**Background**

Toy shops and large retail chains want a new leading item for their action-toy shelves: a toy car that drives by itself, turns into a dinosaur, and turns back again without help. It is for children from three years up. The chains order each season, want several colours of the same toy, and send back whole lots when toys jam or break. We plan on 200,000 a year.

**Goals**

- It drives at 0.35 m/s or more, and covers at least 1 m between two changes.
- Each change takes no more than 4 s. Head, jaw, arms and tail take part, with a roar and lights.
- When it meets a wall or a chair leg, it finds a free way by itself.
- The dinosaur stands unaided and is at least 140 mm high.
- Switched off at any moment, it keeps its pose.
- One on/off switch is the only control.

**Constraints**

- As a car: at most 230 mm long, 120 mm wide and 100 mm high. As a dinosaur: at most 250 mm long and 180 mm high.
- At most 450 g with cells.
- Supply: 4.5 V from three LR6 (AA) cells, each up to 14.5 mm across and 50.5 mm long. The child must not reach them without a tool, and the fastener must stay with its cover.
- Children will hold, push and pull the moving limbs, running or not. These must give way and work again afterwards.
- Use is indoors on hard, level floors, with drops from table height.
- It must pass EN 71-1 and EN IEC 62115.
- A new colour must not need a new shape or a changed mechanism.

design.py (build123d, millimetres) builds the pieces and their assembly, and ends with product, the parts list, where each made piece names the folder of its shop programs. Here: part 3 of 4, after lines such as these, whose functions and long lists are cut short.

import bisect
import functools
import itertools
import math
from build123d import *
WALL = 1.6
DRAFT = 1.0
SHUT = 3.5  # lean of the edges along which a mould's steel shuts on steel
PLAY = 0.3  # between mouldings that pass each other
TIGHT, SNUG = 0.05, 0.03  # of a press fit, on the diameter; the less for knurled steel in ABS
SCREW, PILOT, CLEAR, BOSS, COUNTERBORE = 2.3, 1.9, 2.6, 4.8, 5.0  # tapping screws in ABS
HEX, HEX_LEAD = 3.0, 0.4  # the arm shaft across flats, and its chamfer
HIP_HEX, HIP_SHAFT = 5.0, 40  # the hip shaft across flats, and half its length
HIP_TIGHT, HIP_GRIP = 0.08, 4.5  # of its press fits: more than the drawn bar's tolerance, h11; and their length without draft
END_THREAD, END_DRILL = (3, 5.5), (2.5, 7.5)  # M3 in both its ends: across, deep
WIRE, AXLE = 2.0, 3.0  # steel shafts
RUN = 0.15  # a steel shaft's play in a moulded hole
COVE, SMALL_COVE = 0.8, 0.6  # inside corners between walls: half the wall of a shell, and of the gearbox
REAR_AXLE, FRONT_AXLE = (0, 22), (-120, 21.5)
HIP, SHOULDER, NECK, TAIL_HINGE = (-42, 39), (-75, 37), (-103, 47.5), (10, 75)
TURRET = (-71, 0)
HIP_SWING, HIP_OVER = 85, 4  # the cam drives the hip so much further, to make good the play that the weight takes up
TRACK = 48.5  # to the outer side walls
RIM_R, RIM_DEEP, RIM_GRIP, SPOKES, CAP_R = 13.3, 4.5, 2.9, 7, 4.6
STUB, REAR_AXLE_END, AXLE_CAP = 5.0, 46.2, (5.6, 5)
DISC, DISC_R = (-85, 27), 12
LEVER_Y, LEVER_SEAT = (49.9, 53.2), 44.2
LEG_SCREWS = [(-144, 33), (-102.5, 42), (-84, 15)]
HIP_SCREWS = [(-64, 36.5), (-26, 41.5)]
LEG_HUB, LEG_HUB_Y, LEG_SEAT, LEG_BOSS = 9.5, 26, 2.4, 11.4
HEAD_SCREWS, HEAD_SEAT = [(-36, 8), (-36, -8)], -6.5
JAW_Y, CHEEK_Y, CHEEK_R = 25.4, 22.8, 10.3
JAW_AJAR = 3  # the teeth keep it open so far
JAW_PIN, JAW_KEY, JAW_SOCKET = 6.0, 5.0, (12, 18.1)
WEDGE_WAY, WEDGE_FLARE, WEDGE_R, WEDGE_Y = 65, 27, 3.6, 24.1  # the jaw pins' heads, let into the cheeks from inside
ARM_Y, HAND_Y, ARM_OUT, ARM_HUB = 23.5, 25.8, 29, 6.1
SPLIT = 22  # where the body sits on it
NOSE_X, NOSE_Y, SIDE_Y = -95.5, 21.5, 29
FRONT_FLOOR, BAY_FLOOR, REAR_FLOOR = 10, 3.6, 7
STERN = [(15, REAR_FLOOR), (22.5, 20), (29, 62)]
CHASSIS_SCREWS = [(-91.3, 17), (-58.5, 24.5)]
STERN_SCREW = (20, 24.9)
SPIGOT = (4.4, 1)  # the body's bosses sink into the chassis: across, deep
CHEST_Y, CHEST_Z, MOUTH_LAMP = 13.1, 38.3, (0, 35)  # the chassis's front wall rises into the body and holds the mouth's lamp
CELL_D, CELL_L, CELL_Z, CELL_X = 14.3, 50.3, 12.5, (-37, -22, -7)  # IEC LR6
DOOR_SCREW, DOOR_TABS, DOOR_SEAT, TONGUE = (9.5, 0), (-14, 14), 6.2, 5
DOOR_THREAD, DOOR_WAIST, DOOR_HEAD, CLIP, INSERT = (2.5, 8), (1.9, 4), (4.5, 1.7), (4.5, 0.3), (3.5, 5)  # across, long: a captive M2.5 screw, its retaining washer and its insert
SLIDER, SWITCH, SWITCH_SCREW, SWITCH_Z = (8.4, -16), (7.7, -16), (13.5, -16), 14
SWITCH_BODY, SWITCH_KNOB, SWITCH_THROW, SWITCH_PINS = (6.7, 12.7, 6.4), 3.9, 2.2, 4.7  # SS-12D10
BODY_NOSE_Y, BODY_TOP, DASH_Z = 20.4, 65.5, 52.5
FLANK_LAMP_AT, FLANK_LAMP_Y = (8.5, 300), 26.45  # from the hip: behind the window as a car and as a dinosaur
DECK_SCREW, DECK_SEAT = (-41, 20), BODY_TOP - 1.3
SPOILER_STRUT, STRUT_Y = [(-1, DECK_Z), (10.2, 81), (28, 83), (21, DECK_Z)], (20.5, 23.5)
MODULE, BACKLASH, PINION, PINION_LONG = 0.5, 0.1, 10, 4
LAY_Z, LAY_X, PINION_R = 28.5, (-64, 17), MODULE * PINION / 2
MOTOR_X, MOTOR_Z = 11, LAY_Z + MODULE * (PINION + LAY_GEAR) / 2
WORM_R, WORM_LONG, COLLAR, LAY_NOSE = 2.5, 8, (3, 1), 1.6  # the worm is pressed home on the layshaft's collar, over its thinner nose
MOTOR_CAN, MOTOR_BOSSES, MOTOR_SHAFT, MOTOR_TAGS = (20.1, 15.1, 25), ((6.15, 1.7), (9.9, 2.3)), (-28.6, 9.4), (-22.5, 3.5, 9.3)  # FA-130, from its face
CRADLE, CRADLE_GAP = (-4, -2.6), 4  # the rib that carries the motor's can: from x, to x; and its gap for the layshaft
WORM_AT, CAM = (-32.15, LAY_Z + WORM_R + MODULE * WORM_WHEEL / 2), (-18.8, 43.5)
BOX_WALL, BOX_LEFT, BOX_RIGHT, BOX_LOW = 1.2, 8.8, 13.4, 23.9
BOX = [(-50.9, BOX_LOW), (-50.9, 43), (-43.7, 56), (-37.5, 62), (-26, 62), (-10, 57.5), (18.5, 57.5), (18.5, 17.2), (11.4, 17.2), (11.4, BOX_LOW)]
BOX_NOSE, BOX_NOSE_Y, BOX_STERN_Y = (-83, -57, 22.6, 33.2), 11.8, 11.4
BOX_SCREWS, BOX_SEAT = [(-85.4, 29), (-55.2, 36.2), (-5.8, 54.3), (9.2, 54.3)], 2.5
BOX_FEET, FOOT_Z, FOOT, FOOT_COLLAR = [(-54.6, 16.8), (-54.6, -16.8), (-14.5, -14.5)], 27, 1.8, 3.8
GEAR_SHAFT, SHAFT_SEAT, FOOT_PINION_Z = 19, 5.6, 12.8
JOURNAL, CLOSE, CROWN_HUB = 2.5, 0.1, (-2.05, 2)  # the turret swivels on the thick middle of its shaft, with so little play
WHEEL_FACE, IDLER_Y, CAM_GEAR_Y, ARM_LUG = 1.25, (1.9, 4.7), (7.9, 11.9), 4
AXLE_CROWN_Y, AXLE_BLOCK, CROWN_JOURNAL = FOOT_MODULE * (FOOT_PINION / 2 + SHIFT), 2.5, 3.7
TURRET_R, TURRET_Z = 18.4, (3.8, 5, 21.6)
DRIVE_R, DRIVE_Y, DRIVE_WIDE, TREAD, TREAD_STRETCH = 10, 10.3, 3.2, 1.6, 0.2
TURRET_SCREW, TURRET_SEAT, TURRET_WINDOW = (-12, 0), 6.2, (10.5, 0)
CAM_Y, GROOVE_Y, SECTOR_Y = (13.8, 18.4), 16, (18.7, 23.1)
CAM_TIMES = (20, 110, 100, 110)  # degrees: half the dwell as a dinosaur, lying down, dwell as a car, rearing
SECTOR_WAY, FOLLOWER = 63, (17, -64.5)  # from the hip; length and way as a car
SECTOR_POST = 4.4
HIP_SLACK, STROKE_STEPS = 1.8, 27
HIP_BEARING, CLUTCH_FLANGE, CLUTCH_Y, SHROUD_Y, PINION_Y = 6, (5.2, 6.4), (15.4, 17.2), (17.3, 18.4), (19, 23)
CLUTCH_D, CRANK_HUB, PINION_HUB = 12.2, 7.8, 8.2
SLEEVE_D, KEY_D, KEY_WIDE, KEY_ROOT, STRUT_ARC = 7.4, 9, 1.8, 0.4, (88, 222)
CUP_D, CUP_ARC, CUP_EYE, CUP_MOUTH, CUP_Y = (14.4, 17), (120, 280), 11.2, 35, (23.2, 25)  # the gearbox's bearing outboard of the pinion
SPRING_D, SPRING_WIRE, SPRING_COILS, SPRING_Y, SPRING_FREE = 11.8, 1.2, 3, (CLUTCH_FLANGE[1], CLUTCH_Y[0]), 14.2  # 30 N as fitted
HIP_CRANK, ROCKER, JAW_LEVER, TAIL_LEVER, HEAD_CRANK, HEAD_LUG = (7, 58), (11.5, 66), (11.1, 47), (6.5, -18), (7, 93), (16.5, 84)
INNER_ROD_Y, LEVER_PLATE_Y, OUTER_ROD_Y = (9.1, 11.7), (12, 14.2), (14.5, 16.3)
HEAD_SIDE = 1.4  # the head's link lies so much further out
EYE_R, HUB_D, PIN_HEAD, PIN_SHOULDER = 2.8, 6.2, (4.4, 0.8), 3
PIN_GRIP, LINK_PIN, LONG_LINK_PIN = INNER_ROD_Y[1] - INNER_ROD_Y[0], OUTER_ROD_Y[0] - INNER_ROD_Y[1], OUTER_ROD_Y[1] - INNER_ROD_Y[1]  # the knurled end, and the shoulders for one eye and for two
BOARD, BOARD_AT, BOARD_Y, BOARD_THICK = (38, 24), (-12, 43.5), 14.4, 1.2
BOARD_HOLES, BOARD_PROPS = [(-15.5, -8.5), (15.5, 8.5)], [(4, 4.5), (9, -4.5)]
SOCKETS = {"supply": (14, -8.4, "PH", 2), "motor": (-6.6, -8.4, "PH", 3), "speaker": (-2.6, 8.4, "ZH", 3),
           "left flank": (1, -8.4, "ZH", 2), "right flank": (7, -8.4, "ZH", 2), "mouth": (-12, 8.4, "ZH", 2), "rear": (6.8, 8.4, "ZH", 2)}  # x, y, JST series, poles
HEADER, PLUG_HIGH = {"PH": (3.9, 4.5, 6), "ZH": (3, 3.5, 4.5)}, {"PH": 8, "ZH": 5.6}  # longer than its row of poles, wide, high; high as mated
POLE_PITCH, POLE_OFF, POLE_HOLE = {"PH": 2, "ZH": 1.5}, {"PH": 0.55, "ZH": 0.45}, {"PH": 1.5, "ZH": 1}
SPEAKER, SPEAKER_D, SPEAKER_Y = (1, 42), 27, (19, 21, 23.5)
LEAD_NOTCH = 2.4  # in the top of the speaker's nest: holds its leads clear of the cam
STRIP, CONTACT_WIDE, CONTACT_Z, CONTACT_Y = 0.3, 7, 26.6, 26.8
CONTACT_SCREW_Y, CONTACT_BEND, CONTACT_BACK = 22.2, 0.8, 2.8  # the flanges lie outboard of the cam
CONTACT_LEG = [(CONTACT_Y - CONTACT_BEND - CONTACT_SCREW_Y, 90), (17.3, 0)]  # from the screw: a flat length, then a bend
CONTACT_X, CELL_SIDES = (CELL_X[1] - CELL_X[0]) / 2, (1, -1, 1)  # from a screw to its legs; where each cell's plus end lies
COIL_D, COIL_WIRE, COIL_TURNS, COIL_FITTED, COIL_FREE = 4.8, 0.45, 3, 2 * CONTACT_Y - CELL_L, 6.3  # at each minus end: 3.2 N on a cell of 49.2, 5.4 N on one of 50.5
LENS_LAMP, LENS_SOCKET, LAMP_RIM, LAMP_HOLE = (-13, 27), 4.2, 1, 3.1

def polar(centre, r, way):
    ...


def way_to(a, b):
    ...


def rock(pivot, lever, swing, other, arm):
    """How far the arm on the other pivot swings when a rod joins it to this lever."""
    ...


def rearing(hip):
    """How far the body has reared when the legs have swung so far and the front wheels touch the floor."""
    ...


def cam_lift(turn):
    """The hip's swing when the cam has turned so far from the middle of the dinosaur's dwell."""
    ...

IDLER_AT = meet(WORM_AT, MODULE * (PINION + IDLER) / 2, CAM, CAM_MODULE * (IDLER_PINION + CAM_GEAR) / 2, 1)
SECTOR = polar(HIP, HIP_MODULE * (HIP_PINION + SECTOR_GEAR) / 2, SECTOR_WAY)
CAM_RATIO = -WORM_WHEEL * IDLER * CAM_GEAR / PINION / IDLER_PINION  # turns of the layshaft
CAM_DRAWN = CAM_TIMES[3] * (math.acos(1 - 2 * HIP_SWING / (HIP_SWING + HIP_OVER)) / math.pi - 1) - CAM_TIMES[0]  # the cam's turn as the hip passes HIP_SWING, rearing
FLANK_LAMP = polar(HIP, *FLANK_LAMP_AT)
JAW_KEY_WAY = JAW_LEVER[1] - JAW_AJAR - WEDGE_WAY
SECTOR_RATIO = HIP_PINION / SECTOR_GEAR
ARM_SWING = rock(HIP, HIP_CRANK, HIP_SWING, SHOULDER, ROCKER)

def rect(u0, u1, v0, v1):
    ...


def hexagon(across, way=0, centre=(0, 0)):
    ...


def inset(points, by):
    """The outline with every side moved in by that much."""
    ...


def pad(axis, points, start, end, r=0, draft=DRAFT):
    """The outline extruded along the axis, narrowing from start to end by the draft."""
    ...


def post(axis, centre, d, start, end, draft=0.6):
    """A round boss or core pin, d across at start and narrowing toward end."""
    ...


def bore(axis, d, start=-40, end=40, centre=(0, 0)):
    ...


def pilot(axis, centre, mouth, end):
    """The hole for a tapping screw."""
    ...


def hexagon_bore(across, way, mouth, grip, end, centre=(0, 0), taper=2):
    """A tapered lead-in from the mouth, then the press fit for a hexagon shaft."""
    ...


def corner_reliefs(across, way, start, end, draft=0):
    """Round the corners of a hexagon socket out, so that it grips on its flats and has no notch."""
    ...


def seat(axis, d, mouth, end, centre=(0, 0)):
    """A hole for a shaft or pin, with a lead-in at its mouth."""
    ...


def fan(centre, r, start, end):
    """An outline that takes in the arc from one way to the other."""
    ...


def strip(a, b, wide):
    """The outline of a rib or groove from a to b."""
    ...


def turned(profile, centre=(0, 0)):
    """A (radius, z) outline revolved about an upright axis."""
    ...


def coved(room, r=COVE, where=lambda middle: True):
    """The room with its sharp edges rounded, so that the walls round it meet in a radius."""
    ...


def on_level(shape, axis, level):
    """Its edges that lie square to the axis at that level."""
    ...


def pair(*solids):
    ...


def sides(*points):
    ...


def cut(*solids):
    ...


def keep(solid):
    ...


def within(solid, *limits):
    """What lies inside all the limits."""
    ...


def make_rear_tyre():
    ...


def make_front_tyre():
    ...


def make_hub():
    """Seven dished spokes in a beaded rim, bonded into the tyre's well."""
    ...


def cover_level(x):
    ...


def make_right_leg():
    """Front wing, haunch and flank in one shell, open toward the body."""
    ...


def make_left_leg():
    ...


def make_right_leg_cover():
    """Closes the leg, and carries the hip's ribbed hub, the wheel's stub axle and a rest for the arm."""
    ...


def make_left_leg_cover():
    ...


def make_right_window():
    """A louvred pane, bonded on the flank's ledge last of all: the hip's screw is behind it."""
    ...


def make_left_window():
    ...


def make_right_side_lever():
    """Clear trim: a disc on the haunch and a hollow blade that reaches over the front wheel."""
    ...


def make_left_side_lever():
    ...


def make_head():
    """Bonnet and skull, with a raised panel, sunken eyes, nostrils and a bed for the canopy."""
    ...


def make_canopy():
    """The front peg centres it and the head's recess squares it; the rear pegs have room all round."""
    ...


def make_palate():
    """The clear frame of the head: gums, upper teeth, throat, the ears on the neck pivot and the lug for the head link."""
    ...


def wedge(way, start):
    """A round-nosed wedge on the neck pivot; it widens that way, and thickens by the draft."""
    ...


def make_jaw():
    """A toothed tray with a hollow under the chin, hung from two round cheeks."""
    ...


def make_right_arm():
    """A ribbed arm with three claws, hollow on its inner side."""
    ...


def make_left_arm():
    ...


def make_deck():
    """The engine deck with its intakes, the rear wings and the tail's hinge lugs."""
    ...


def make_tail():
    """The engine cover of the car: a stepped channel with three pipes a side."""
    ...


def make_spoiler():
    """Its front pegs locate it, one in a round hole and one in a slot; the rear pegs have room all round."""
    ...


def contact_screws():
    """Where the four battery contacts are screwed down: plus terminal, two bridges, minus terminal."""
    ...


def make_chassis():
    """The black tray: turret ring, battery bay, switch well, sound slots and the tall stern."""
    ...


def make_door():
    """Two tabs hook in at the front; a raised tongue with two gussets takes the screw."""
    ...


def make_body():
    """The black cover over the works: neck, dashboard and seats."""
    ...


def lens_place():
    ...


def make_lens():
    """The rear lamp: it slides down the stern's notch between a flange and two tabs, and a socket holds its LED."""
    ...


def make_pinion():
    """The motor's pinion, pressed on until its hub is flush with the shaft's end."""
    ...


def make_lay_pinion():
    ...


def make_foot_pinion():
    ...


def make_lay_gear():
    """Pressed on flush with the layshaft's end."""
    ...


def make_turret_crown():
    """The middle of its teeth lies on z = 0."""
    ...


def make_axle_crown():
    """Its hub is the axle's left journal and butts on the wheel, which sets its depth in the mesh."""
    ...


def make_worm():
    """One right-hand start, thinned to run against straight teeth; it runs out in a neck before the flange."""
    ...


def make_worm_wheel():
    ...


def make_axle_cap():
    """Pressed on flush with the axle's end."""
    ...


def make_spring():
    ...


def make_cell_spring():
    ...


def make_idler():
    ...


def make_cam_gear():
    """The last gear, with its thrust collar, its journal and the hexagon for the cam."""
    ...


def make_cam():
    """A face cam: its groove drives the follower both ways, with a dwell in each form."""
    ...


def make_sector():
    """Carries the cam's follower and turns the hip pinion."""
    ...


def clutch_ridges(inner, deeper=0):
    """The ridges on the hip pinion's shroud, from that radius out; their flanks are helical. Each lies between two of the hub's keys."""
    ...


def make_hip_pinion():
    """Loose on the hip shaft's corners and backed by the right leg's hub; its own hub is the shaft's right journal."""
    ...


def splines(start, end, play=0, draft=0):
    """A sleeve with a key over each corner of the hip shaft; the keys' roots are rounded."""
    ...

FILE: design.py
def make_clutch_hub():
    """Keys the disc to the hip shaft and seats the spring; a strut, clear of the gears, backs it on the hip crank."""
    socket, grip = HIP_HEX - HIP_TIGHT, CLUTCH_FLANGE[1] + HIP_GRIP
    with BuildPart() as hub:
        add([bore("y", CLUTCH_D, *CLUTCH_FLANGE), splines(CLUTCH_Y[1] - 0.1, CLUTCH_FLANGE[1], draft=-0.5)])
        add(within(post("y", (0, 0), KEY_D + 0.5, CLUTCH_FLANGE[0], 0.2 - HIP_BEARING, draft=0.5), pad("y", fan((0, 0), 8, *STRUT_ARC), CLUTCH_FLANGE[0], -10, draft=0.5)))
        cut(*hexagon_bore(socket, HIP_CRANK[1], 30, grip, CLUTCH_FLANGE[0], taper=0.55), pad("y", hexagon(HIP_HEX + 0.05, HIP_CRANK[1]), CLUTCH_FLANGE[0], -10, draft=-0.5))
        cut(*corner_reliefs(socket, HIP_CRANK[1], grip, 30, -0.55), *corner_reliefs(socket, HIP_CRANK[1], grip, CLUTCH_FLANGE[0]), *corner_reliefs(HIP_HEX + 0.05, HIP_CRANK[1], CLUTCH_FLANGE[0], -10, -0.5))
    return hub.part


def make_clutch_disc():
    """Slides on the hub's keys; the spring presses its grooves onto the pinion's ridges."""
    with BuildPart() as disc:
        add(bore("y", CLUTCH_D, *CLUTCH_Y))
        cut(*clutch_ridges(SLEEVE_D / 2 - 0.5, deeper=0.05), splines(0, 30, play=CLOSE + 0.02))
    return disc.part


def lever(length, hub, socket, way, d=HUB_D):
    """An arm along x on a hub with a hexagon socket; what the hub reaches beyond the rods is a lead-in."""
    outline = hexagon(socket, way)
    with BuildPart() as arm:
        with BuildSketch(Plane.XZ.offset(-LEVER_PLATE_Y[1])):
            Circle(d / 2)
            with Locations((length, 0)):
                Circle(EYE_R)
            Polygon((0, -EYE_R), (length, -EYE_R + 0.3), (length, EYE_R - 0.3), (0, EYE_R), align=None)
        extrude(amount=LEVER_PLATE_Y[1] - LEVER_PLATE_Y[0])
        add([post("y", (0, 0), d, face, end, draft=0.5) for face, end in zip(LEVER_PLATE_Y, hub)])
        cut(pad("y", outline, -30, 30, draft=0), seat("y", PIN_SHOULDER + RUN, LEVER_PLATE_Y[1], 0, (length, 0)))
        cut(pad("y", outline, INNER_ROD_Y[0], 0, draft=-1), pad("y", outline, JAW_SOCKET[1], 30, draft=-1))
    return arm.part


def make_hip_crank():
    """Its hub is the hip shaft's left journal, and lies between the clutch's strut and the left leg's hub."""
    socket, grip = HIP_HEX - HIP_TIGHT, (INNER_ROD_Y[0], JAW_SOCKET[1])
    with BuildPart() as crank:
        add(lever(HIP_CRANK[0], (HIP_BEARING - 0.2, LEG_HUB_Y), socket, 0, CRANK_HUB))
        cut(*corner_reliefs(socket, 0, *grip), *corner_reliefs(socket, 0, grip[0], 0, -1), *corner_reliefs(socket, 0, grip[1], 30, -1))
    return crank.part


def make_head_crank():
    return lever(HEAD_CRANK[0], (ARM_LUG + PLAY - HEAD_SIDE, BODY_NOSE_Y - 2 - HEAD_SIDE), HEX - TIGHT, 0)


def make_rocker():
    return lever(ROCKER[0], (ARM_LUG + PLAY, BODY_NOSE_Y - 2), HEX - TIGHT, ROCKER[1] - HEAD_CRANK[1])


def make_jaw_lever():
    """A shaft between the neck's cheeks, with a socket for a jaw pin at each end."""
    hub = JAW_KEY + 3.4
    with BuildPart() as shaft:
        add([lever(JAW_LEVER[0], (JAW_SOCKET[0] - 1.5, JAW_SOCKET[1]), JAW_KEY - TIGHT, JAW_KEY_WAY, hub), bore("y", hub, 1.5 - JAW_SOCKET[0], -JAW_SOCKET[1])])
        add([bore("y", 4.6, 1 - JAW_SOCKET[0], JAW_SOCKET[0] - 0.2), bore("y", hub - 1, JAW_SOCKET[0] - 1.5, JAW_SOCKET[0] - 0.2)])
        cut(pad("y", hexagon(JAW_KEY - TIGHT, JAW_KEY_WAY), 0.2 - JAW_SOCKET[0], -30, draft=0))
    return shaft.part


def make_jaw_pin():
    """Keyed into the jaw lever, it is the pivot of the head; the jaw's cheek slides over its wedge and is bonded to it."""
    with BuildPart() as pin:
        add([pad("y", hexagon(JAW_KEY), *JAW_SOCKET, draft=0), post("y", (0, 0), JAW_PIN, CHEEK_Y, JAW_SOCKET[1], draft=0.5), within(wedge(0, CHEEK_Y), bore("y", 2 * CHEEK_R))])
        cut(post("y", (0, 0), 2.6, JAW_SOCKET[0], CHEEK_Y))
    return pin.part


def rod(a, b, planes, holes, edges=(-1.8, 1.8)):
    """A flat link between the tips of two levers, along x; both faces of its eyes have a lead-in."""
    length, thick = math.dist(polar(a[0], *a[1]), polar(b[0], *b[1])), planes[1] - planes[0]
    with BuildPart() as link:
        with BuildSketch(Plane.XZ):
            with Locations((0, 0), (length, 0)):
                Circle(EYE_R)
            Polygon(*rect(0, length, *edges), align=None)
        extrude(amount=-thick)
        cut(*(seat("y", hole, face, thick - face, (x, 0)) for x, hole in zip((0, length), holes) for face in (0, thick)))
    return link.part


def make_neck_rod():
    """Its shank is set off to clear the hip crank's hub."""
    return rod((HIP, HIP_CRANK), (SHOULDER, ROCKER), OUTER_ROD_Y, [PIN_SHOULDER + RUN] * 2, edges=(-2.4, 1.9))


def make_tail_rod():
    return rod((HIP, HIP_CRANK), (TAIL_HINGE, TAIL_LEVER), INNER_ROD_Y, [WIRE - TIGHT, PIN_SHOULDER + RUN])


def make_jaw_link():
    return rod((SHOULDER, ROCKER), (NECK, JAW_LEVER), INNER_ROD_Y, [WIRE - TIGHT] * 2)


def make_head_link():
    return rod((SHOULDER, HEAD_CRANK), (NECK, HEAD_LUG), INNER_ROD_Y, [WIRE - TIGHT] * 2)


def cup_room():
    return post("y", HIP, CUP_D[0], BOX_RIGHT - BOX_WALL - 0.5, CUP_Y[0])


def cup_sector():
    return pad("y", fan(HIP, 14, *CUP_ARC), CUP_Y[1], BOX_RIGHT - 0.3, draft=-SHUT)


def hip_cup():
    """Half a cup round the clutch, open toward cam and sector; its eye is the bearing of the hip pinion's hub."""
    with BuildPart() as cup:
        add(within(post("y", HIP, CUP_D[1], BOX_RIGHT - 0.3, CUP_Y[1]), cup_sector()))
        add(post("y", HIP, CUP_EYE, *CUP_Y) - pad("y", fan(HIP, 14, SECTOR_WAY - CUP_MOUTH, SECTOR_WAY + CUP_MOUTH), 20, 30, draft=0))
        cut(seat("y", PINION_HUB + RUN, CUP_Y[0], 30, HIP))
    return cup.part

def gearbox_half(side):
    """One half of the gearbox, split on the plane of motor, layshaft and turret shaft."""
    deep, motor = side * (BOX_RIGHT if side > 0 else BOX_LEFT), (0, MOTOR_Z)
    inner, back = deep - side * BOX_WALL, MOTOR_X - MOTOR_CAN[2]
    stern = rect(BOX[-1][0], *BOX[-3], 41)
    rib = lambda x0, x1, z0, z1, to=inner: pad("y", rect(x0, x1, z0, z1), 0, to + side * 0.3, draft=-0.6)
    with BuildPart() as half:
        add([pad("y", BOX, 0, deep, r=1.5), pad("y", rect(*BOX_NOSE), 0, side * BOX_NOSE_Y, r=1.5), pad("y", rect(BOX_NOSE[1] - 1, BOX[0][0] + 1, 25.5, 31.5), 0, side * 3)])
        motor_wall, cradle = (rib(*span, BOX_LOW + 0.6, 56.8) for span in ((MOTOR_X + 0.15, MOTOR_X + 1.5), CRADLE))
        rooms = [*(pad("y", inset(BOX, BOX_WALL), 0, inner, r=0.9) - motor_wall - cradle).solids(), pad("y", inset(rect(*BOX_NOSE), BOX_WALL), 0, side * (BOX_NOSE_Y - BOX_WALL), r=0.9)]
        if side < 0:
            add(pad("y", inset(stern, 0.05), 0, -BOX_STERN_Y, r=1.5))
            rooms.append(pad("y", inset(stern, BOX_WALL + 0.05), 0, BOX_WALL - BOX_STERN_Y, r=0.9))
        cut(*(coved(room, SMALL_COVE, lambda p: abs(p.Y) > 1) for room in rooms))
        thrust = WORM_LONG / 2 + 0.2
        add([rib(WORM_AT[0] + x, WORM_AT[0] + x + 1.6, BOX_LOW + 0.6, LAY_Z + 2.5) for x in (-thrust - 1.6, thrust + COLLAR[1])])
        cut(pad("y", rect(back, MOTOR_X - 1, LAY_Z - CRADLE_GAP / 2, MOTOR_Z), 0, side * CRADLE_GAP / 2))  # the layshaft passes through the cradle
        add(rib(TURRET[0] - 2, TURRET[0] + 2, 28.3, BOX_NOSE[3] - 0.6, side * (BOX_NOSE_Y - BOX_WALL)))
        add(pad("y", [(SHOULDER[0] - 4.5, BOX_NOSE[3] - 0.5), (SHOULDER[0] + 4.5, BOX_NOSE[3] - 0.5), (SHOULDER[0] + 3.2, SHOULDER[1] + 3.6), (SHOULDER[0] - 3.2, SHOULDER[1] + 3.6)], 0, side * ARM_LUG, r=2))
        feet = [p for p in BOX_FEET if p[1] * side > 0]
        add([pad("y", rect(x - 4.6, x + 4.6, FOOT_Z, FOOT_Z + FOOT), side * (2 if x < BOX[0][0] else BOX_LEFT - 0.6), y + side * 2.6, draft=0.5) for x, y in feet])
        slot = (FOOT_COLLAR + RUN) / 2
        cut(*(pad("z", rect(x - slot, x + slot, y - side * slot, y + side * 8), 26, 30, r=slot - 0.2, draft=0) for x, y in feet))
        outside = [p for p in BOX_SCREWS if p[0] < BOX[0][0]]
        add([post("y", p, BOSS + 0.6, 0, side * (7.5 if side > 0 else BOX_SEAT)) for p in outside] + [pad("y", rect(outside[1][0] - 2, outside[1][0] + 2, 31, 35), 0, side * 2.5)])
        inside = [p for p in BOX_SCREWS if p not in outside]
        if side > 0:
            add([post("y", p, BOSS, 0, inner + 0.3, draft=-0.6) for p in inside] + [post("y", WORM_AT, 4, CAM_GEAR_Y[0] - 0.4, inner + 0.3, draft=-0.6)])
            add([post("y", SECTOR, SECTOR_POST + 0.9, deep - 0.3, SECTOR_Y[0] - 0.1), post("y", SECTOR, SECTOR_POST + 0.04, SECTOR_Y[0] - 0.2, SECTOR_Y[1] + 0.2)])
            add([pad("y", [polar(SECTOR, r, way + side * math.degrees(0.6 / r)) for r, side in ((2, -1), (4.6, -1), (4.6, 1), (2, 1))], deep - 0.3, SECTOR_Y[0] - 0.1) for way in (20, 150, 240)])
            nest = post("y", SPEAKER, SPEAKER_D + 3, deep - 0.3, SPEAKER_Y[2], draft=1.2).cut(post("y", SPEAKER, SPEAKER_D - 1.4, 30, 10, draft=1.2), post("y", SPEAKER, SPEAKER_D + 0.1, SPEAKER_Y[1], 30, draft=-1))
            add(within(nest, pad("y", [SPEAKER, *(polar(SPEAKER, 30, way) for way in (-112, -40, 40, 112))], 10, 30, draft=0.6)))
            fillet(half.edges(Select.NEW), SMALL_COVE)
            notch = pad("y", strip(SPEAKER, polar(SPEAKER, SPEAKER_D, 90), LEAD_NOTCH), SPEAKER_Y[0], 30, draft=-DRAFT)
            cut(coved(notch, SMALL_COVE, lambda p: p.Y < SPEAKER_Y[1]))
            add(hip_cup())
            cut(cup_room())
            cut(*(pilot("y", p, -0.1, 7.6) for p in BOX_SCREWS), pilot("y", SECTOR, SECTOR_Y[1] + 0.3, SECTOR_Y[1] - 7), bore("y", HUB_D + RUN, 10, 15, CAM), *(bore("y", WIRE + 0.05, 7, 15, p) for p in (WORM_AT, IDLER_AT)))
        else:
            holes, props = ([(BOARD_AT[0] + x, BOARD_AT[1] + z) for x, z in places] for places in (BOARD_HOLES, BOARD_PROPS))
            add([post("y", p, 2.6, deep + 0.3, -BOARD_Y) for p in props])
            add([post("y", p, d, y, inner - 0.3, draft=-0.6) for p, d, y in ((WORM_AT, 4.1, -WHEEL_FACE - 0.2), (IDLER_AT, 4.1, 0), (CAM, 4.1, 0), (HIP, CRANK_HUB + 2.8, -HIP_BEARING))])
            fillet(half.edges(Select.NEW), SMALL_COVE)
            add(rib(back - 1.6, back - 0.2, 45.5, 48.5))
            add([post("y", p, COUNTERBORE + 2.6, 0, deep) for p in inside] + [post("y", p, BOSS, deep + 0.3, -BOARD_Y) for p in holes])
            cut(*(post("y", p, COUNTERBORE, -BOX_SEAT, -10, draft=-0.6) for p in inside), *(bore("y", CLEAR, -3, 1, p) for p in BOX_SCREWS), *(pilot("y", p, -BOARD_Y - 0.1, deep) for p in holes))
            cut(*(bore("y", WIRE - SNUG, -SHAFT_SEAT, 1, p) for p in (WORM_AT, IDLER_AT, CAM)), post("y", HIP, CRANK_HUB + 0.05, 0.1 - HIP_BEARING, -30, draft=-0.55))
            cut(pad("y", rect(back, back + 5.5, MOTOR_Z - 5.5, MOTOR_Z + 5.5), -10, -7, r=1, draft=0))  # for the motor's tags and leads
        can = within(bore("x", MOTOR_CAN[0] + 0.1, back - 0.1, MOTOR_X, motor), pad("x", rect(-MOTOR_CAN[1] / 2 - 0.05, MOTOR_CAN[1] / 2 + 0.05, 0, 80), -40, 40, draft=0))
        (nose_d, nose), (tail_d, tail) = MOTOR_BOSSES
        cut(can, bore("x", tail_d + 0.3, back - tail - 0.1, back, motor), bore("x", nose_d + 0.1, MOTOR_X - 1, MOTOR_X + nose + 0.1, motor), bore("x", 4.4, MOTOR_X, 25, motor))
        cut(bore("x", WIRE + RUN, BOX_NOSE[1] - 2, LAY_X[1] - 3, (0, LAY_Z)), bore("z", JOURNAL + CLOSE, 10, LAY_Z - 2, TURRET), bore("z", WIRE + CLOSE, 10, BOX_NOSE[3] - BOX_WALL, TURRET))
        cut(post("y", SHOULDER, HEX * 2 / math.sqrt(3) + 0.8, -0.1 * side, side * 30, draft=-0.55))  # the arms run in the body; this lug only keeps them in the middle
    return half.part


def make_left_gearbox():
    return gearbox_half(-1)


def make_right_gearbox():
    return gearbox_half(1)


def axle_blocks(start, end):
    return pair(pad("z", rect(-3.1, 3.1, DRIVE_Y - AXLE_BLOCK, DRIVE_Y - RUN), end, start, draft=0.6))


def axle_bearings():
    """For the crown gear's hub on the left, and the bare axle on the right."""
    return [bore("y", d + RUN, 0, side * DRIVE_Y, (0, DRIVE_R)) for side, d in ((-1, CROWN_JOURNAL), (1, WIRE))]


def make_turret():
    """The drum that swivels on the steel turret shaft, under a small thrust ring; it has the upper halves of the axle's bearings."""
    _, rim, top = TURRET_Z
    low, ring = FOOT_PINION_Z + PINION_LONG + 0.2, BOX_NOSE[2] - 0.2
    with BuildPart() as turret:
        with BuildSketch(Plane.XZ) as section:
            Polygon((TURRET_R, rim), (TURRET_R - 0.3, top), (3.2, top), (2.4, ring), (0, ring), (0, low), (2.9, low), (3, top - 1.2), (TURRET_R - 1.45, top - 1.2), (TURRET_R - 1.2, rim), align=None)
            fillet(section.vertices().group_by(Axis.Y)[-2].sort_by(Axis.X)[-1], SMALL_COVE + 1.2)
        revolve(axis=Axis.Z)
        add([*axle_blocks(DRIVE_R, top - 1), post("z", TURRET_SCREW, BOSS, 7.5, top - 1, draft=-0.6), pad("z", rect(TURRET_WINDOW[0] - 1, TURRET_WINDOW[0] + 1, -3.4, 3.4), rim - 0.6, top - 1, draft=-0.6)])
        fillet(on_level(turret, Axis.Z, top - 1.2), SMALL_COVE)
        cut(*axle_bearings(), pilot("z", TURRET_SCREW, 7.4, 17), seat("z", JOURNAL + CLOSE, ring, low))
    return turret.part


def make_turret_disc():
    low, rim, _ = TURRET_Z
    with BuildPart() as disc:
        add([bore("z", 2 * TURRET_R, low, rim), *axle_blocks(DRIVE_R, rim - 0.2), post("z", TURRET_SCREW, COUNTERBORE + 2.2, rim - 0.2, 7.5)])
        cut(*pair(pad("z", rect(-9.2, 9.2, DRIVE_Y - PLAY, DRIVE_Y + DRIVE_WIDE + PLAY), 0, rim, r=1.2, draft=0)), pad("z", rect(TURRET_WINDOW[0] - 3, TURRET_WINDOW[0] + 3, -3.5, 3.5), 0, 6, r=0.6, draft=0))
        cut(pad("z", rect(-3, 3, -AXLE_CROWN_Y - 2.6, 1 - AXLE_CROWN_Y), rim - 0.25, rim + 1, draft=0))  # under the crown gear
        cut(*axle_bearings(), post("z", TURRET_SCREW, COUNTERBORE, low - 1, TURRET_SEAT), bore("z", CLEAR, centre=TURRET_SCREW))
    return disc.part


def make_drive_wheel():
    """Pressed on flush with the axle's end."""
    with BuildPart() as wheel:
        add(bore("z", 2 * (DRIVE_R - TREAD), 0, DRIVE_WIDE))
        cut(post("z", (0, 0), 2 * (DRIVE_R - TREAD) - 3, DRIVE_WIDE, 1.5, draft=3) - bore("z", 4.8), seat("z", WIRE - TIGHT, 0, DRIVE_WIDE))
    return wheel.part


def make_tread():
    with BuildPart() as tread:
        with BuildSketch(Plane.XZ) as section:
            with Locations((DRIVE_R, 0)):
                Rectangle(TREAD + TREAD_STRETCH, DRIVE_WIDE, align=(Align.MAX, Align.MIN))
            fillet(section.vertices().group_by(Axis.X)[-1], 1)
        revolve(axis=Axis.Z)
    return tread.part


def stepped(*steps):
    """The (radius, z) outline of a shaft from z = 0, each step a diameter and where it ends; the tips are chamfered."""
    starts = [0, *(z for _, z in steps)]
    (r0, z0), *middle, (r1, z1) = [(d / 2, z) for (d, end), start in zip(steps, starts) for z in (start, end)]
    return [(0, z0), (r0 - 0.2, z0), (r0, z0 + 0.2), *middle, (r1, z1 - 0.2), (r1 - 0.2, z1), (0, z1)]


def headed(outline):
    with BuildPart() as steel:
        with BuildSketch(Plane.XZ):
            Polygon(*outline, align=None)
        revolve(axis=Axis.Z)
    return steel.part


def shaft(d, length):
    return headed(stepped((d, length)))


def layshaft_outline():
    collar = WORM_AT[0] + WORM_LONG / 2 - LAY_X[0]
    return stepped((LAY_NOSE, PINION_LONG), (WIRE, collar), (COLLAR[0], collar + COLLAR[1]), (WIRE, LAY_X[1] - LAY_X[0]))


def make_layshaft():
    return headed(layshaft_outline())


def turret_shaft_outline():
    """Foot pinion and crown gear are pressed home on the ends of the journal."""
    return stepped((WIRE, PINION_LONG), (JOURNAL, LAY_Z - PINION_R + CROWN_HUB[0] - FOOT_PINION_Z), (WIRE, GEAR_SHAFT))


def make_gear_shaft():
    return shaft(WIRE, GEAR_SHAFT)


def make_turret_shaft():
    return headed(turret_shaft_outline())


def make_drive_axle():
    return shaft(WIRE, 2 * (DRIVE_Y + DRIVE_WIDE))


def make_tail_pin():
    return shaft(WIRE, 2 * (STRUT_Y[0] - PLAY))


def make_rear_axle():
    return shaft(AXLE, 2 * REAR_AXLE_END)


def hex_shaft(across, half):
    with BuildPart() as steel:
        with BuildSketch():
            RegularPolygon(across / 2, 6, major_radius=False)
        extrude(amount=half, both=True)
        end = across / math.sqrt(3) - HEX_LEAD
        keep(turned([(0, -half), (end, -half), (end + 1, 1 - half), (end + 1, half - 1), (end, half), (0, half)]))
    return steel.part


def make_hip_shaft():
    """Tapped at both ends for the screws that hold the legs on."""
    (thread, tapped), (drill, drilled) = END_THREAD, END_DRILL
    hole = [(0, 0), (thread / 2, 0), (thread / 2, tapped), (drill / 2, tapped), (drill / 2, drilled), (0, drilled + 0.3 * drill)]
    with BuildPart() as steel:
        add(hex_shaft(HIP_HEX, HIP_SHAFT))
        cut(*(turned([(r, side * (HIP_SHAFT - z)) for r, z in hole]) for side in (1, -1)))
    return steel.part


def make_arm_shaft():
    return hex_shaft(HEX, ARM_OUT - 2)


def pin_outline(shoulder):
    """The eyes turn on a shoulder under the head; the knurled end is pressed in until that shoulder seats."""
    head, high, tip = PIN_HEAD[0] / 2, PIN_HEAD[1], -shoulder - PIN_GRIP
    return [(0, tip), (WIRE / 2 - 0.2, tip), (WIRE / 2, tip + 0.2), (WIRE / 2, -shoulder), (PIN_SHOULDER / 2, -shoulder), (PIN_SHOULDER / 2, 0), (head, 0), (head, high - 0.3), (head - 0.4, high), (0, high)]


def make_link_pin():
    return headed(pin_outline(LINK_PIN))


def make_long_link_pin():
    return headed(pin_outline(LONG_LINK_PIN))


def contact_leg():
    """The side outline (y, z) of a contact's leg, from its screw down to its tip."""
    under, over, point, way = [], [], complex(0, STRIP / 2), 1 + 0j
    for length, bend in CONTACT_LEG:
        end = point + length * way
        steps = [(point, way), (end, way)]
        if bend:
            centre = end - math.copysign(CONTACT_BEND + STRIP / 2, bend) * 1j * way
            turn = lambda part: complex(*polar((0, 0), 1, -bend * part))
            steps += [(centre + (end - centre) * turn(part), way * turn(part)) for part in (0.5, 1)]
        point, way = steps[-1]
        under.append([p - 1j * w * STRIP / 2 for p, w in steps])
        over.append([p + 1j * w * STRIP / 2 for p, w in steps])
    at = lambda p: Vector(-CONTACT_WIDE / 2, p.real, p.imag)
    edges = [Edge.make_line(at(under[0][0]), at(over[0][0])), Edge.make_line(at(under[-1][1]), at(over[-1][1]))]
    for run in under + over:
        edges += [Edge.make_line(at(run[0]), at(run[1])), *([Edge.make_three_point_arc(*map(at, run[1:]))] if run[2:] else [])]
    return Face(Wire(edges))


def contact_flange(legs):
    """From x, to x."""
    return min(legs[0] - CONTACT_WIDE / 2, -CONTACT_BACK), max(legs[-1] + CONTACT_WIDE / 2, CONTACT_BACK)


def contact(legs):
    """A leg down the bay's wall for each cell, on a flange with its screw hole at the origin."""
    with BuildPart() as plate:
        add(pad("z", rect(*contact_flange(legs), -CONTACT_BACK, CONTACT_BACK), 0, STRIP, draft=0))
        for x in legs:
            extrude(contact_leg().moved(Pos(x, 0, 0)), CONTACT_WIDE, dir=(1, 0, 0))
        cut(bore("z", CLEAR, -1, 1))
    return plate.part


def make_bridge():
    return contact((-CONTACT_X, CONTACT_X))


def make_terminal():
    return contact((-CONTACT_X,))


def make_slider():
    """A cap on the switch's knob, with the red thumb piece under it."""
    floor, off, socket = REAR_FLOOR + 1.4 + WALL + 0.1, SLIDER[0] - SWITCH[0], SWITCH_KNOB / 2 + 0.05
    with BuildPart() as slider:
        add([pad("z", rect(-3.2, 3.2, -3.6, 3.6), floor, SWITCH_Z - 0.4), pad("z", rect(off - 1.7, off + 1.7, -2.15, 2.15), floor, 6, draft=0.6)])
        cut(pad("z", rect(-socket, socket, -socket, socket), floor + 1, 20, draft=0))
    return slider.part


def make_board():
    with BuildPart() as board:
        with BuildSketch():
            RectangleRounded(*BOARD, 1.5)
            with Locations(*BOARD_HOLES):
                Circle(2.7 / 2, mode=Mode.SUBTRACT)
        extrude(amount=BOARD_THICK)
    return board.part


# Bought parts


def make_motor():
    """With its two solder tags on the left flat of the end cap."""
    (d, flats, long), (nose, tail), (tag_z, tag_x, tag_y) = MOTOR_CAN, MOTOR_BOSSES, MOTOR_TAGS
    with BuildPart() as motor:
        add(within(bore("z", d, -long, 0), pad("z", rect(-d, d, -flats / 2, flats / 2), -30, 5, draft=0)))
        add([bore("z", tail[0], -long - tail[1], -long), bore("z", nose[0], 0, nose[1])])
        add([pad("y", rect(x - 0.15, x + 0.15, tag_z - 1, tag_z + 1), -flats / 2, -tag_y, draft=0) for x in (-tag_x, tag_x)])
        cut(bore("z", WIRE + 0.06))
    return motor.part


def make_motor_shaft():
    with BuildPart() as rotor:
        add(bore("z", WIRE, *MOTOR_SHAFT))
    return rotor.part


def make_switch():
    (wide, long, high), half = SWITCH_BODY, SWITCH_KNOB / 2
    with BuildPart() as switch:
        add([pad("z", rect(-wide / 2, wide / 2, -long / 2, long / 2), 0, high, draft=0), *(pad("z", rect(-0.6, 0.6, y - 0.35, y + 0.35), high, high + 4, draft=0) for y in (-SWITCH_PINS, 0, SWITCH_PINS))])
        cut(pad("z", rect(-half - 0.05, half + 0.05, -half - SWITCH_THROW / 2, half + SWITCH_THROW / 2), 0, 2, draft=0))
    return switch.part


def make_switch_knob():
    half = SWITCH_KNOB / 2
    with BuildPart() as knob:
        add(pad("z", rect(-half, half, -half, half), -2.9, 1.95, draft=0))
    return knob.part


def centred(wide, long):
    return rect(-wide / 2, wide / 2, -long / 2, long / 2)


def poles(series, count):
    """Where a socket's poles stand, from its middle."""
    return [(POLE_PITCH[series] * (k - (count - 1) / 2), POLE_OFF[series]) for k in range(count)]


def header_size(series, count):
    ends, long, high = HEADER[series]
    return POLE_PITCH[series] * (count - 1) + ends, long, high


def plug_body(series, count, more=0):
    """What goes into the socket, with the rib that keys it."""
    wide, long, high = header_size(series, count)
    return [pad("z", centred(wide - 1 + more, long - 1.2 + more), 1.2, high, draft=0), pad("z", rect(-0.5, 0.5, 0, long / 2), 2.5, high, draft=0)]


def make_socket(series="PH", count=2):
    """An upright JST header; its pins are left out."""
    wide, long, high = header_size(series, count)
    with BuildPart() as socket:
        add(pad("z", centred(wide, long), 0, high, draft=0))
        cut(*plug_body(series, count))
    return socket.part


def make_plug(series="PH", count=2):
    """A JST crimp housing."""
    wide, long, high = header_size(series, count)
    with BuildPart() as plug:
        add([*plug_body(series, count, SNUG), pad("z", centred(wide - 0.1, long), high, PLUG_HIGH[series], draft=0)])
        cut(*(bore("z", POLE_HOLE[series], centre=p) for p in poles(series, count)))
    return plug.part


def make_three_pole_socket():
    return make_socket("PH", 3)


def make_three_pole_plug():
    return make_plug("PH", 3)


def make_small_socket():
    return make_socket("ZH", 2)


def make_small_plug():
    return make_plug("ZH", 2)


def make_small_three_pole_socket():
    return make_socket("ZH", 3)


def make_small_three_pole_plug():
    return make_plug("ZH", 3)


def make_speaker():
    back, seat, front = SPEAKER_Y
    with BuildPart() as speaker:
        add(turned([(0, back - seat), (8, back - seat), (8, -0.6), (12, 0), (SPEAKER_D / 2, 0), (SPEAKER_D / 2, front - seat), (12.3, front - seat), (5, 0.9), (0, 1.7)]))
    return speaker.part


def make_lamp():
    with BuildPart() as lamp:
        with BuildSketch(Plane.XZ) as section:
            Polygon((0, 0), (1.9, 0), (1.9, 1), (1.5, 1), (1.5, 5.2), (0, 5.2), align=None)
            fillet(section.vertices().group_by(Axis.Y)[-1].sort_by(Axis.X)[-1], 1.45)
        revolve(axis=Axis.Z)
        add(pad("z", rect(-1.5, 1.5, -0.25, 0.25), -4, 0, draft=0))
    return lamp.part


def make_cell():
    with BuildPart() as cell:
        add(turned([(0, 0), (6.75, 0), (CELL_D / 2, 0.5), (CELL_D / 2, 48.6), (6.75, 49.1), (2.55, 49.1), (2.55, CELL_L), (0, CELL_L)]))
    return cell.part


def cross_headed(shank, d, high, washer=0):
    """A screw with a cross-recessed pan head, on the (radius, z) outline of its shank."""
    with BuildPart() as steel:
        add(turned([*shank, (d / 2, 0), (d / 2, 0.58 * high), (0.33 * d, high), (0, high)]))
        if washer:
            add(bore("z", washer, 0, 0.5))
        with PolarLocations(0, 2, angular_range=180):
            add(pad("y", [(-1.2, high + 0.1), (1.2, high + 0.1), (0.3, high - 1.2), (-0.3, high - 1.2)], -0.22, 0.22, draft=0), mode=Mode.SUBTRACT)
    return steel.part


def screw(length, washer=0):
    """A tapping screw."""
    return cross_headed([(0, -length), (0.25, -length), (SCREW / 2, 1.84 - length), (SCREW / 2, 0)], 4.4, 1.9, washer)


def make_hip_screw():
    r = END_THREAD[0] / 2
    return cross_headed([(0, -6), (r - 0.35, -6), (r, -5.65), (r, 0)], 5.6, 2.4)


def make_door_screw():
    (d, length), (waist, neck) = DOOR_THREAD, DOOR_WAIST
    return cross_headed([(0, -length), (d / 2 - 0.3, -length), (d / 2, 0.3 - length), (d / 2, -neck), (waist / 2, -neck), (waist / 2, 0)], *DOOR_HEAD)


def make_door_clip():
    """Its three tabs let the thread through once and close on the screw's waist."""
    with BuildPart() as clip:
        with BuildSketch():
            Circle(CLIP[0] / 2)
            Circle(DOOR_WAIST[0] / 2, mode=Mode.SUBTRACT)
            with PolarLocations(DOOR_THREAD[0] / 2, 3):
                Rectangle(0.9, 0.4, mode=Mode.SUBTRACT)
        extrude(amount=CLIP[1])
    return clip.part


def make_door_insert():
    with BuildPart() as insert:
        add(bore("z", INSERT[0], -INSERT[1], 0))
        cut(bore("z", DOOR_THREAD[0]))
    return insert.part


def make_short_screw():
    return screw(6)


def make_long_screw():
    return screw(8)


def make_washer_screw():
    return screw(6, washer=7)


def swung(centre, angle=0, y=0):
    return Pos(centre[0], y, centre[1]) * Rot(0, -angle, 0)


def about(centre, angle):
    return swung(centre, angle) * Pos(-centre[0], 0, -centre[1])


def facing(side, centre, y):
    """On an axis across the car, z pointing to the right (1) or the left (-1)."""
    return swung(centre, y=y) * Rot(-90 * side, 0, 0)


def lengthwise(x, z):
    return Pos(x, 0, z) * Rot(0, 90, 0)


def where(place, centre=(0, 0), y=0):
    return list((place * swung(centre, y=y)).position)


def heading(place, way):
    return list((place * Pos(*way)).position - place.position)


if __name__ == "__main__":
    hip = HIP_SWING
    arm_swing = rock(HIP, HIP_CRANK, hip, SHOULDER, ROCKER)
    head_swing, jaw_swing = rock(SHOULDER, HEAD_CRANK, arm_swing, NECK, HEAD_LUG), rock(SHOULDER, ROCKER, arm_swing, NECK, JAW_LEVER)
    tail_swing = rock(HIP, HIP_CRANK, hip, TAIL_HINGE, TAIL_LEVER)
    hip_tip, rocker_tip, crank_tip, jaw_tip, head_tip, tail_tip = [polar(pivot, lever[0], lever[1] + swing) for pivot, lever, swing in (
        (HIP, HIP_CRANK, hip), (SHOULDER, ROCKER, arm_swing), (SHOULDER, HEAD_CRANK, arm_swing), (NECK, JAW_LEVER, jaw_swing), (NECK, HEAD_LUG, head_swing), (TAIL_HINGE, TAIL_LEVER, tail_swing))]
    car = about(REAR_AXLE, -rearing(hip))
    legs, tail, arms = car * about(HIP, hip), car * about(TAIL_HINGE, tail_swing), car * swung(SHOULDER, arm_swing - ARM_SWING)
    head, jaw = car * swung(NECK, head_swing), car * swung(NECK, JAW_AJAR + jaw_swing)
    hip_shaft, arm_shaft = car * swung(HIP, hip + HIP_CRANK[1]), car * swung(SHOULDER, arm_swing + HEAD_CRANK[1])
    turret, over, both = car * Pos(*TURRET), Rot(180, 0, 0), (-1, 1)
    rear = [car * facing(side, REAR_AXLE, side * TRACK) for side in both]
    front = [legs * facing(side, FRONT_AXLE, side * TRACK) for side in both]
    drive = [turret * facing(side, (0, DRIVE_R), side * DRIVE_Y) for side in both]
    contacts = [car * Pos(x, y, CONTACT_Z) * Rot(0, 0, 180 * (y < 0)) for x, y in contact_screws()]
    switch, board, lens = car * Pos(*SWITCH, SWITCH_Z), car * facing(-1, BOARD_AT, -BOARD_Y), car * lens_place()
    switch_on, door_screw = Pos(0, SWITCH_THROW / 2, 0), car * Pos(*DOOR_SCREW, DOOR_SEAT) * over
    supply_at, motor_at, speaker_at, *lamps_at = [board * Pos(x, y, BOARD_THICK) for x, y, *_ in SOCKETS.values()]
    coils = [car * facing(side, (x, CELL_Z), -side * CONTACT_Y) for x, side in zip(CELL_X, CELL_SIDES)]
    lamps = [*(car * facing(side, FLANK_LAMP, side * FLANK_LAMP_Y) for side in both), car * Pos(NOSE_X + WALL - 0.1 + LAMP_RIM, *MOUTH_LAMP) * Rot(0, -90, 0), lens * Pos(-LENS_SOCKET - LAMP_RIM, *LENS_LAMP) * Rot(0, 90, 0)]
    long_pins = [car * facing(-1, tip, -OUTER_ROD_Y[1]) for tip in (hip_tip, rocker_tip)]
    pins = [car * facing(side, tip, y) for side, tip, y in ((-1, jaw_tip, -OUTER_ROD_Y[0]), (1, tail_tip, -INNER_ROD_Y[0]), (1, crank_tip, OUTER_ROD_Y[0] + HEAD_SIDE), (1, head_tip, OUTER_ROD_Y[0] + HEAD_SIDE))]
    screws = {
        "contacts": [place * Pos(0, 0, STRIP) for place in contacts],
        "turret": [turret * Pos(*TURRET_SCREW, TURRET_SEAT) * over],
        "board": [board * Pos(*p, BOARD_THICK) for p in BOARD_HOLES],
        "deck": [car * Pos(*p, DECK_SEAT) * over for p in sides(DECK_SCREW)],
        "left leg": [legs * facing(1, p, -cover_level(p[0]) - LEG_SEAT) for p in LEG_SCREWS + HIP_SCREWS],
        "right leg": [legs * facing(-1, p, cover_level(p[0]) + LEG_SEAT) for p in LEG_SCREWS + HIP_SCREWS]}
    long_screws = {
        "gearbox": [car * facing(-1, p, -BOX_SEAT) for p in BOX_SCREWS],
        "chassis": [car * Pos(*p, z - WALL) * over for points, z in ((CHASSIS_SCREWS, SPLIT - SPIGOT[1]), ([STERN_SCREW], STERN[-1][1])) for p in sides(*points)],
        "left lever": [legs * facing(1, DISC, WALL - LEVER_SEAT)],
        "right lever": [legs * facing(-1, DISC, LEVER_SEAT - WALL)],
        "head": [head * Pos(*p, HEAD_SEAT) * over for p in HEAD_SCREWS]}
    washer_screws = {
        "wheels": [place * Pos(0, 0, PLAY - RIM_DEEP) for place in front],
        "sector": [car * facing(1, SECTOR, SECTOR_Y[1] + 0.2)],
        "feet": [car * Pos(*p, FOOT_Z + FOOT) for p in BOX_FEET],
        "switch": [car * Pos(*SWITCH_SCREW, SWITCH_Z + SWITCH_BODY[2])]}
    rear_tyre, front_tyre, hub, gear_shaft, drive_wheel, tread = make_rear_tyre(), make_front_tyre(), make_hub(), make_gear_shaft(), make_drive_wheel(), make_tread()
    jaw_pin, link_pin, long_link_pin, bridge, terminal, cell_spring = make_jaw_pin(), make_link_pin(), make_long_link_pin(), make_bridge(), make_terminal(), make_cell_spring()
    axle_cap, lamp, cell, small_socket, small_plug = make_axle_cap(), make_lamp(), make_cell(), make_small_socket(), make_small_plug()
    short_screw, long_screw, washer_screw, hip_screw = make_short_screw(), make_long_screw(), make_washer_screw(), make_hip_screw()
    assembly = Compound(children=[
        car * make_chassis(),  # Chassis-1
        car * make_door(),  # Battery door-1
        car * make_body(),  # Body-1
        car * make_deck(),  # Deck-1
        car * make_spoiler(),  # Spoiler-1
        lens * make_lens(),  # Rear lens-1
        tail * make_tail(),  # Tail-1
        head * make_head(),  # Head-1
        head * make_canopy(),  # Canopy-1
        head * make_palate(),  # Palate-1
        jaw * make_jaw(),  # Jaw-1
        arms * make_left_arm(),  # Left arm-1
        arms * make_right_arm(),  # Right arm-1
        legs * make_left_leg(),  # Left leg-1
        legs * make_right_leg(),  # Right leg-1
        legs * make_left_leg_cover(),  # Left leg cover-1
        legs * make_right_leg_cover(),  # Right leg cover-1
        legs * make_left_window(),  # Left window-1
        legs * make_right_window(),  # Right window-1
        legs * make_left_side_lever(),  # Left side lever-1
        legs * make_right_side_lever(),  # Right side lever-1
        *[place * rear_tyre for place in rear],  # Rear tyre
        *[place * front_tyre for place in front],  # Front tyre
        *[place * hub for place in rear + front],  # Hub
        car * facing(1, REAR_AXLE, -REAR_AXLE_END) * make_rear_axle(),  # Rear axle-1
        *[car * facing(-side, REAR_AXLE, side * REAR_AXLE_END) * axle_cap for side in both],  # Axle cap
        car * make_left_gearbox(),  # Left gearbox half-1
        car * make_right_gearbox(),  # Right gearbox half-1
        car * lengthwise(MOTOR_X, MOTOR_Z) * make_motor(),  # Motor-1
        car * lengthwise(MOTOR_X, MOTOR_Z) * make_motor_shaft(),  # Motor shaft-1
        car * lengthwise(LAY_X[1] - PINION_LONG, MOTOR_Z) * make_pinion(),  # Pinion-1
        car * lengthwise(LAY_X[0], LAY_Z) * make_lay_pinion(),  # Lay pinion-1
        turret * Pos(0, 0, FOOT_PINION_Z) * make_foot_pinion(),  # Foot pinion-1
        car * lengthwise(LAY_X[1] - PINION_LONG, LAY_Z) * make_lay_gear(),  # Lay gear-1
        car * lengthwise(LAY_X[0], LAY_Z) * make_layshaft(),  # Layshaft-1
        car * lengthwise(WORM_AT[0], LAY_Z) * make_worm(),  # Worm-1
        turret * Pos(0, 0, LAY_Z - PINION_R) * make_turret_crown(),  # Turret crown-1
        turret * Pos(0, 0, FOOT_PINION_Z) * make_turret_shaft(),  # Turret shaft-1
        *[car * facing(1, centre, -SHAFT_SEAT) * gear_shaft for centre in (WORM_AT, IDLER_AT, CAM)],  # Gear shaft
        turret * make_turret(),  # Turret-1
        turret * make_turret_disc(),  # Turret disc-1
        turret * facing(1, (0, DRIVE_R), -AXLE_CROWN_Y) * make_axle_crown(),  # Axle crown-1
        turret * facing(1, (0, DRIVE_R), -DRIVE_Y - DRIVE_WIDE) * make_drive_axle(),  # Drive axle-1
        *[place * drive_wheel for place in drive],  # Drive wheel
        *[place * tread for place in drive],  # Tread
        car * swung(WORM_AT) * make_worm_wheel(),  # Worm wheel-1
        car * swung(IDLER_AT) * make_idler(),  # Idler gear-1
        car * swung(CAM) * make_cam_gear(),  # Cam gear-1
        car * swung(CAM) * make_cam(),  # Cam-1
        car * swung(SECTOR, -hip * SECTOR_RATIO) * make_sector(),  # Sector gear-1
        car * swung(HIP, hip) * make_hip_pinion(),  # Hip pinion-1
        car * swung(HIP, hip) * make_clutch_disc(),  # Clutch disc-1
        car * swung(HIP, hip) * make_clutch_hub(),  # Clutch hub-1
        legs * facing(1, HIP, SPRING_Y[0]) * make_spring(),  # Clutch spring-1
        hip_shaft * Rot(-90, 0, 0) * make_hip_shaft(),  # Hip shaft-1
        hip_shaft * over * make_hip_crank(),  # Hip crank-1
        arm_shaft * Rot(-90, 0, 0) * make_arm_shaft(),  # Arm shaft-1
        arm_shaft * Pos(0, HEAD_SIDE, 0) * make_head_crank(),  # Head crank-1
        car * swung(SHOULDER, arm_swing + ROCKER[1]) * over * make_rocker(),  # Rocker-1

        car * swung(NECK, jaw_swing + JAW_LEVER[1]) * over * make_jaw_lever(),  # Jaw lever-1
        *[jaw * swung((0, 0), WEDGE_WAY) * side * jaw_pin for side in (over, Pos())],  # Jaw pin
        car * swung(hip_tip, way_to(hip_tip, rocker_tip), -OUTER_ROD_Y[1]) * make_neck_rod(),  # Neck rod-1
        car * swung(hip_tip, way_to(hip_tip, tail_tip), -INNER_ROD_Y[1]) * make_tail_rod(),  # Tail rod-1
        car * swung(rocker_tip, way_to(rocker_tip, jaw_tip), -INNER_ROD_Y[1]) * make_jaw_link(),  # Jaw link-1
        car * swung(crank_tip, way_to(crank_tip, head_tip), INNER_ROD_Y[0] + HEAD_SIDE) * make_head_link(),  # Head link-1
        *[place * link_pin for place in pins],  # Link pin
        *[place * long_link_pin for place in long_pins],  # Long link pin
        car * facing(1, TAIL_HINGE, PLAY - STRUT_Y[0]) * make_tail_pin(),  # Tail pin-1
        *[place * terminal for place in contacts[::3]],  # Cell terminal
        *[place * bridge for place in contacts[1:3]],  # Cell bridge
        *[place * cell_spring for place in coils],  # Cell spring
        *[place * Pos(0, 0, COIL_FITTED) * cell for place in coils],  # Cell
        door_screw * make_door_screw(),  # Door screw-1
        car * Pos(*DOOR_SCREW, REAR_FLOOR + 1.4) * make_door_clip(),  # Door clip-1
        car * Pos(*DOOR_SCREW, REAR_FLOOR + 1.4 + CLIP[1]) * over * make_door_insert(),  # Door insert-1
        switch * make_switch(),  # Switch-1
        switch * switch_on * make_switch_knob(),  # Switch knob-1
        car * Pos(*SWITCH) * switch_on * make_slider(),  # Slider-1
        board * make_board(),  # Sound board-1
        supply_at * make_socket(),  # Socket-1
        supply_at * make_plug(),  # Plug-1
        motor_at * make_three_pole_socket(),  # Three-pole socket-1
        motor_at * make_three_pole_plug(),  # Three-pole plug-1
        speaker_at * make_small_three_pole_socket(),  # Small three-pole socket-1
        speaker_at * make_small_three_pole_plug(),  # Small three-pole plug-1
        *[place * small_socket for place in lamps_at],  # Small socket
        *[place * small_plug for place in lamps_at],  # Small plug
        car * facing(1, SPEAKER, SPEAKER_Y[1]) * make_speaker(),  # Speaker-1
        *[place * lamp for place in lamps],  # LED
        *[place * short_screw for places in screws.values() for place in places],  # Short screw
        *[place * long_screw for places in long_screws.values() for place in places],  # Long screw
        *[place * washer_screw for places in washer_screws.values() for place in places],  # Washer screw
        *[legs * facing(side, HIP, side * (HIP_SHAFT + WALL)) * hip_screw for side in both],  # Hip screw
    ])

    def named(piece, groups):
        """The copies' names, by what they fasten."""
        number = itertools.count(1)
        return {key: [f"{piece}-{next(number)}" for _ in places] for key, places in groups.items()}

    def made(material, finish, *names, **more):
        return {name: {"folder": name.lower().replace(" ", "_"), "material": material, "finish": finish, **more} for name in names}

    def hinge(name, on, moves, place, centre, span=None, axis=(0, -1, 0), y=0, **more):
        return {"name": name, "type": "hinge", "on": on, "moves": moves, "at": where(place, centre, y), "axis": heading(place, axis), **({"range": [min(span) - 0.5, max(span) + 0.5]} if span else {}), **more}

    def put(copies, way, travel, place=car):
        return {"put": [copies] if isinstance(copies, str) else copies, "from": heading(place, way), "travel": travel}

    def along(copy, place, *moves):
        return {"put": [copy], "path": [heading(place, move) for move in moves]}

    def group(name, first, *steps):
        return {"group": name, "steps": [{"put": [first] if isinstance(first, str) else first}, *steps]}

    short, long, washer = named("Short screw", screws), named("Long screw", long_screws), named("Washer screw", washer_screws)
    gear_shafts, cell_springs = ([f"{piece}-{n}" for n in (1, 2, 3)] for piece in ("Gear shaft", "Cell spring"))
    headers, plugs = ([f"{piece.title()}-1", f"Three-pole {piece}-1", f"Small three-pole {piece}-1", *(f"Small {piece}-{n + 1}" for n in range(len(lamps_at)))] for piece in ("socket", "plug"))
    soldered = list(zip(cell_springs, ("Cell bridge-1", "Cell bridge-2", "Cell terminal-2")))
    up, down, left, right, fore, aft = (0, 0, 1), (0, 0, -1), (0, -1, 0), (0, 1, 0), (-1, 0, 0), (1, 0, 0)
    leg_copies = lambda side: [f"{side} {piece}-1" for piece in ("leg", "leg cover", "window", "side lever")] + long[f"{side.lower()} lever"] + short[f"{side.lower()} leg"]
    leg_steps = lambda side, n, out, inward: [
        group(f"{side} cover", f"{side} leg cover-1", put(f"Front tyre-{n}", out, 20), put(f"Washer screw-{n}", out, 12), put(f"Hub-{n + 2}", out, 8)),
        group(f"{side} leg", f"{side} leg-1", put(f"{side} side lever-1", out, 10), put(long[f"{side.lower()} lever"], inward, 25), put(f"@{side} cover", inward, 30), put(short[f"{side.lower()} leg"], inward, 15)),
        put(f"@{side} leg", out, 30), put(f"Hip screw-{n}", out, 15), put(f"{side} window-1", out, 5, legs)]

    def lead(d, colour, points):
        """A wire through points of (body, place, x, y, z), headed from each one's last to its next."""
        at = [(place * Pos(*p)).position for _, place, *p in points]
        ways = [(at[min(k + 1, len(at) - 1)] - p).normalized() if k == 0 else (p - at[k - 1]).normalized() + ((at[k + 1] - p).normalized() if k + 1 < len(at) else Vector()) for k, p in enumerate(at)]
        return {"d": d, "finish": f"{colour} plastic", "through": [[body, list(p), list(way.normalized())] for (body, *_), p, way in zip(points, at, ways)]}

    def inside(*points):
        return [("chassis", car, *p) for p in points]

    def plugged(socket, pole):
        """Over the plug, down through it and onto its pad."""
        u, v, series, count = SOCKETS[socket]
        x, z = (sum(steps) for steps in zip(BOARD_AT, (u, v), poles(series, count)[-pole]))
        face, tallest = BOARD_Y + BOARD_THICK, max(PLUG_HIGH.values())
        return inside((x, -face - tallest - 2.3, z + math.copysign(2.6, v)), (x, -face - tallest - 0.5, z), (x, -face - PLUG_HIGH[series] + 0.5, z), (x, -face, z))

    def twin(d, socket, points, apart):
        """Both leads of a part, side by side to their socket."""
        return [lead(d, colour, [(body, place, *(Vector(*p) + Vector(*apart) * (pole - 0.5))) for body, place, *p in points] + plugged(socket, pole)) for pole, colour in enumerate(("red", "black"))]

    dwell, fall, rest, rise = CAM_TIMES
    cycle = lambda turn, seconds, slack=0, **more: {"move": {"layshaft": CAM_RATIO * (turn - CAM_DRAWN), "rearing": rearing(hip) - rearing(cam_lift(turn) + slack), **more}, "seconds": seconds, "steady": True}
    stroke = lambda start, angle, slack=0: [cycle(start + angle * math.acos(1 - 2 * k / STROKE_STEPS) / math.pi, 1 / 12, slack * (k < STROKE_STEPS)) for k in range(1, STROKE_STEPS + 1)]
    top = HIP_SWING + HIP_OVER
    arm_top, tail_top = rock(HIP, HIP_CRANK, top, SHOULDER, ROCKER), rock(HIP, HIP_CRANK, top, TAIL_HINGE, TAIL_LEVER)
    jaw_top = rock(SHOULDER, ROCKER, arm_top, NECK, JAW_LEVER)
    product = {
        "name": "Transforming dinosaur car",
        "yearly": 200000,
        "pieces": {
            **made("ABS", "#ee2a1e plastic", "Deck", "Spoiler", "Tail", "Head", "Jaw", "Left arm", "Right arm", "Left leg", "Right leg", "Left leg cover", "Right leg cover", "Slider"),
            **made("ABS", "black plastic", "Chassis", "Battery door", "Body", "Rear tyre", "Front tyre", "Left gearbox half", "Right gearbox half", "Turret", "Turret disc"),
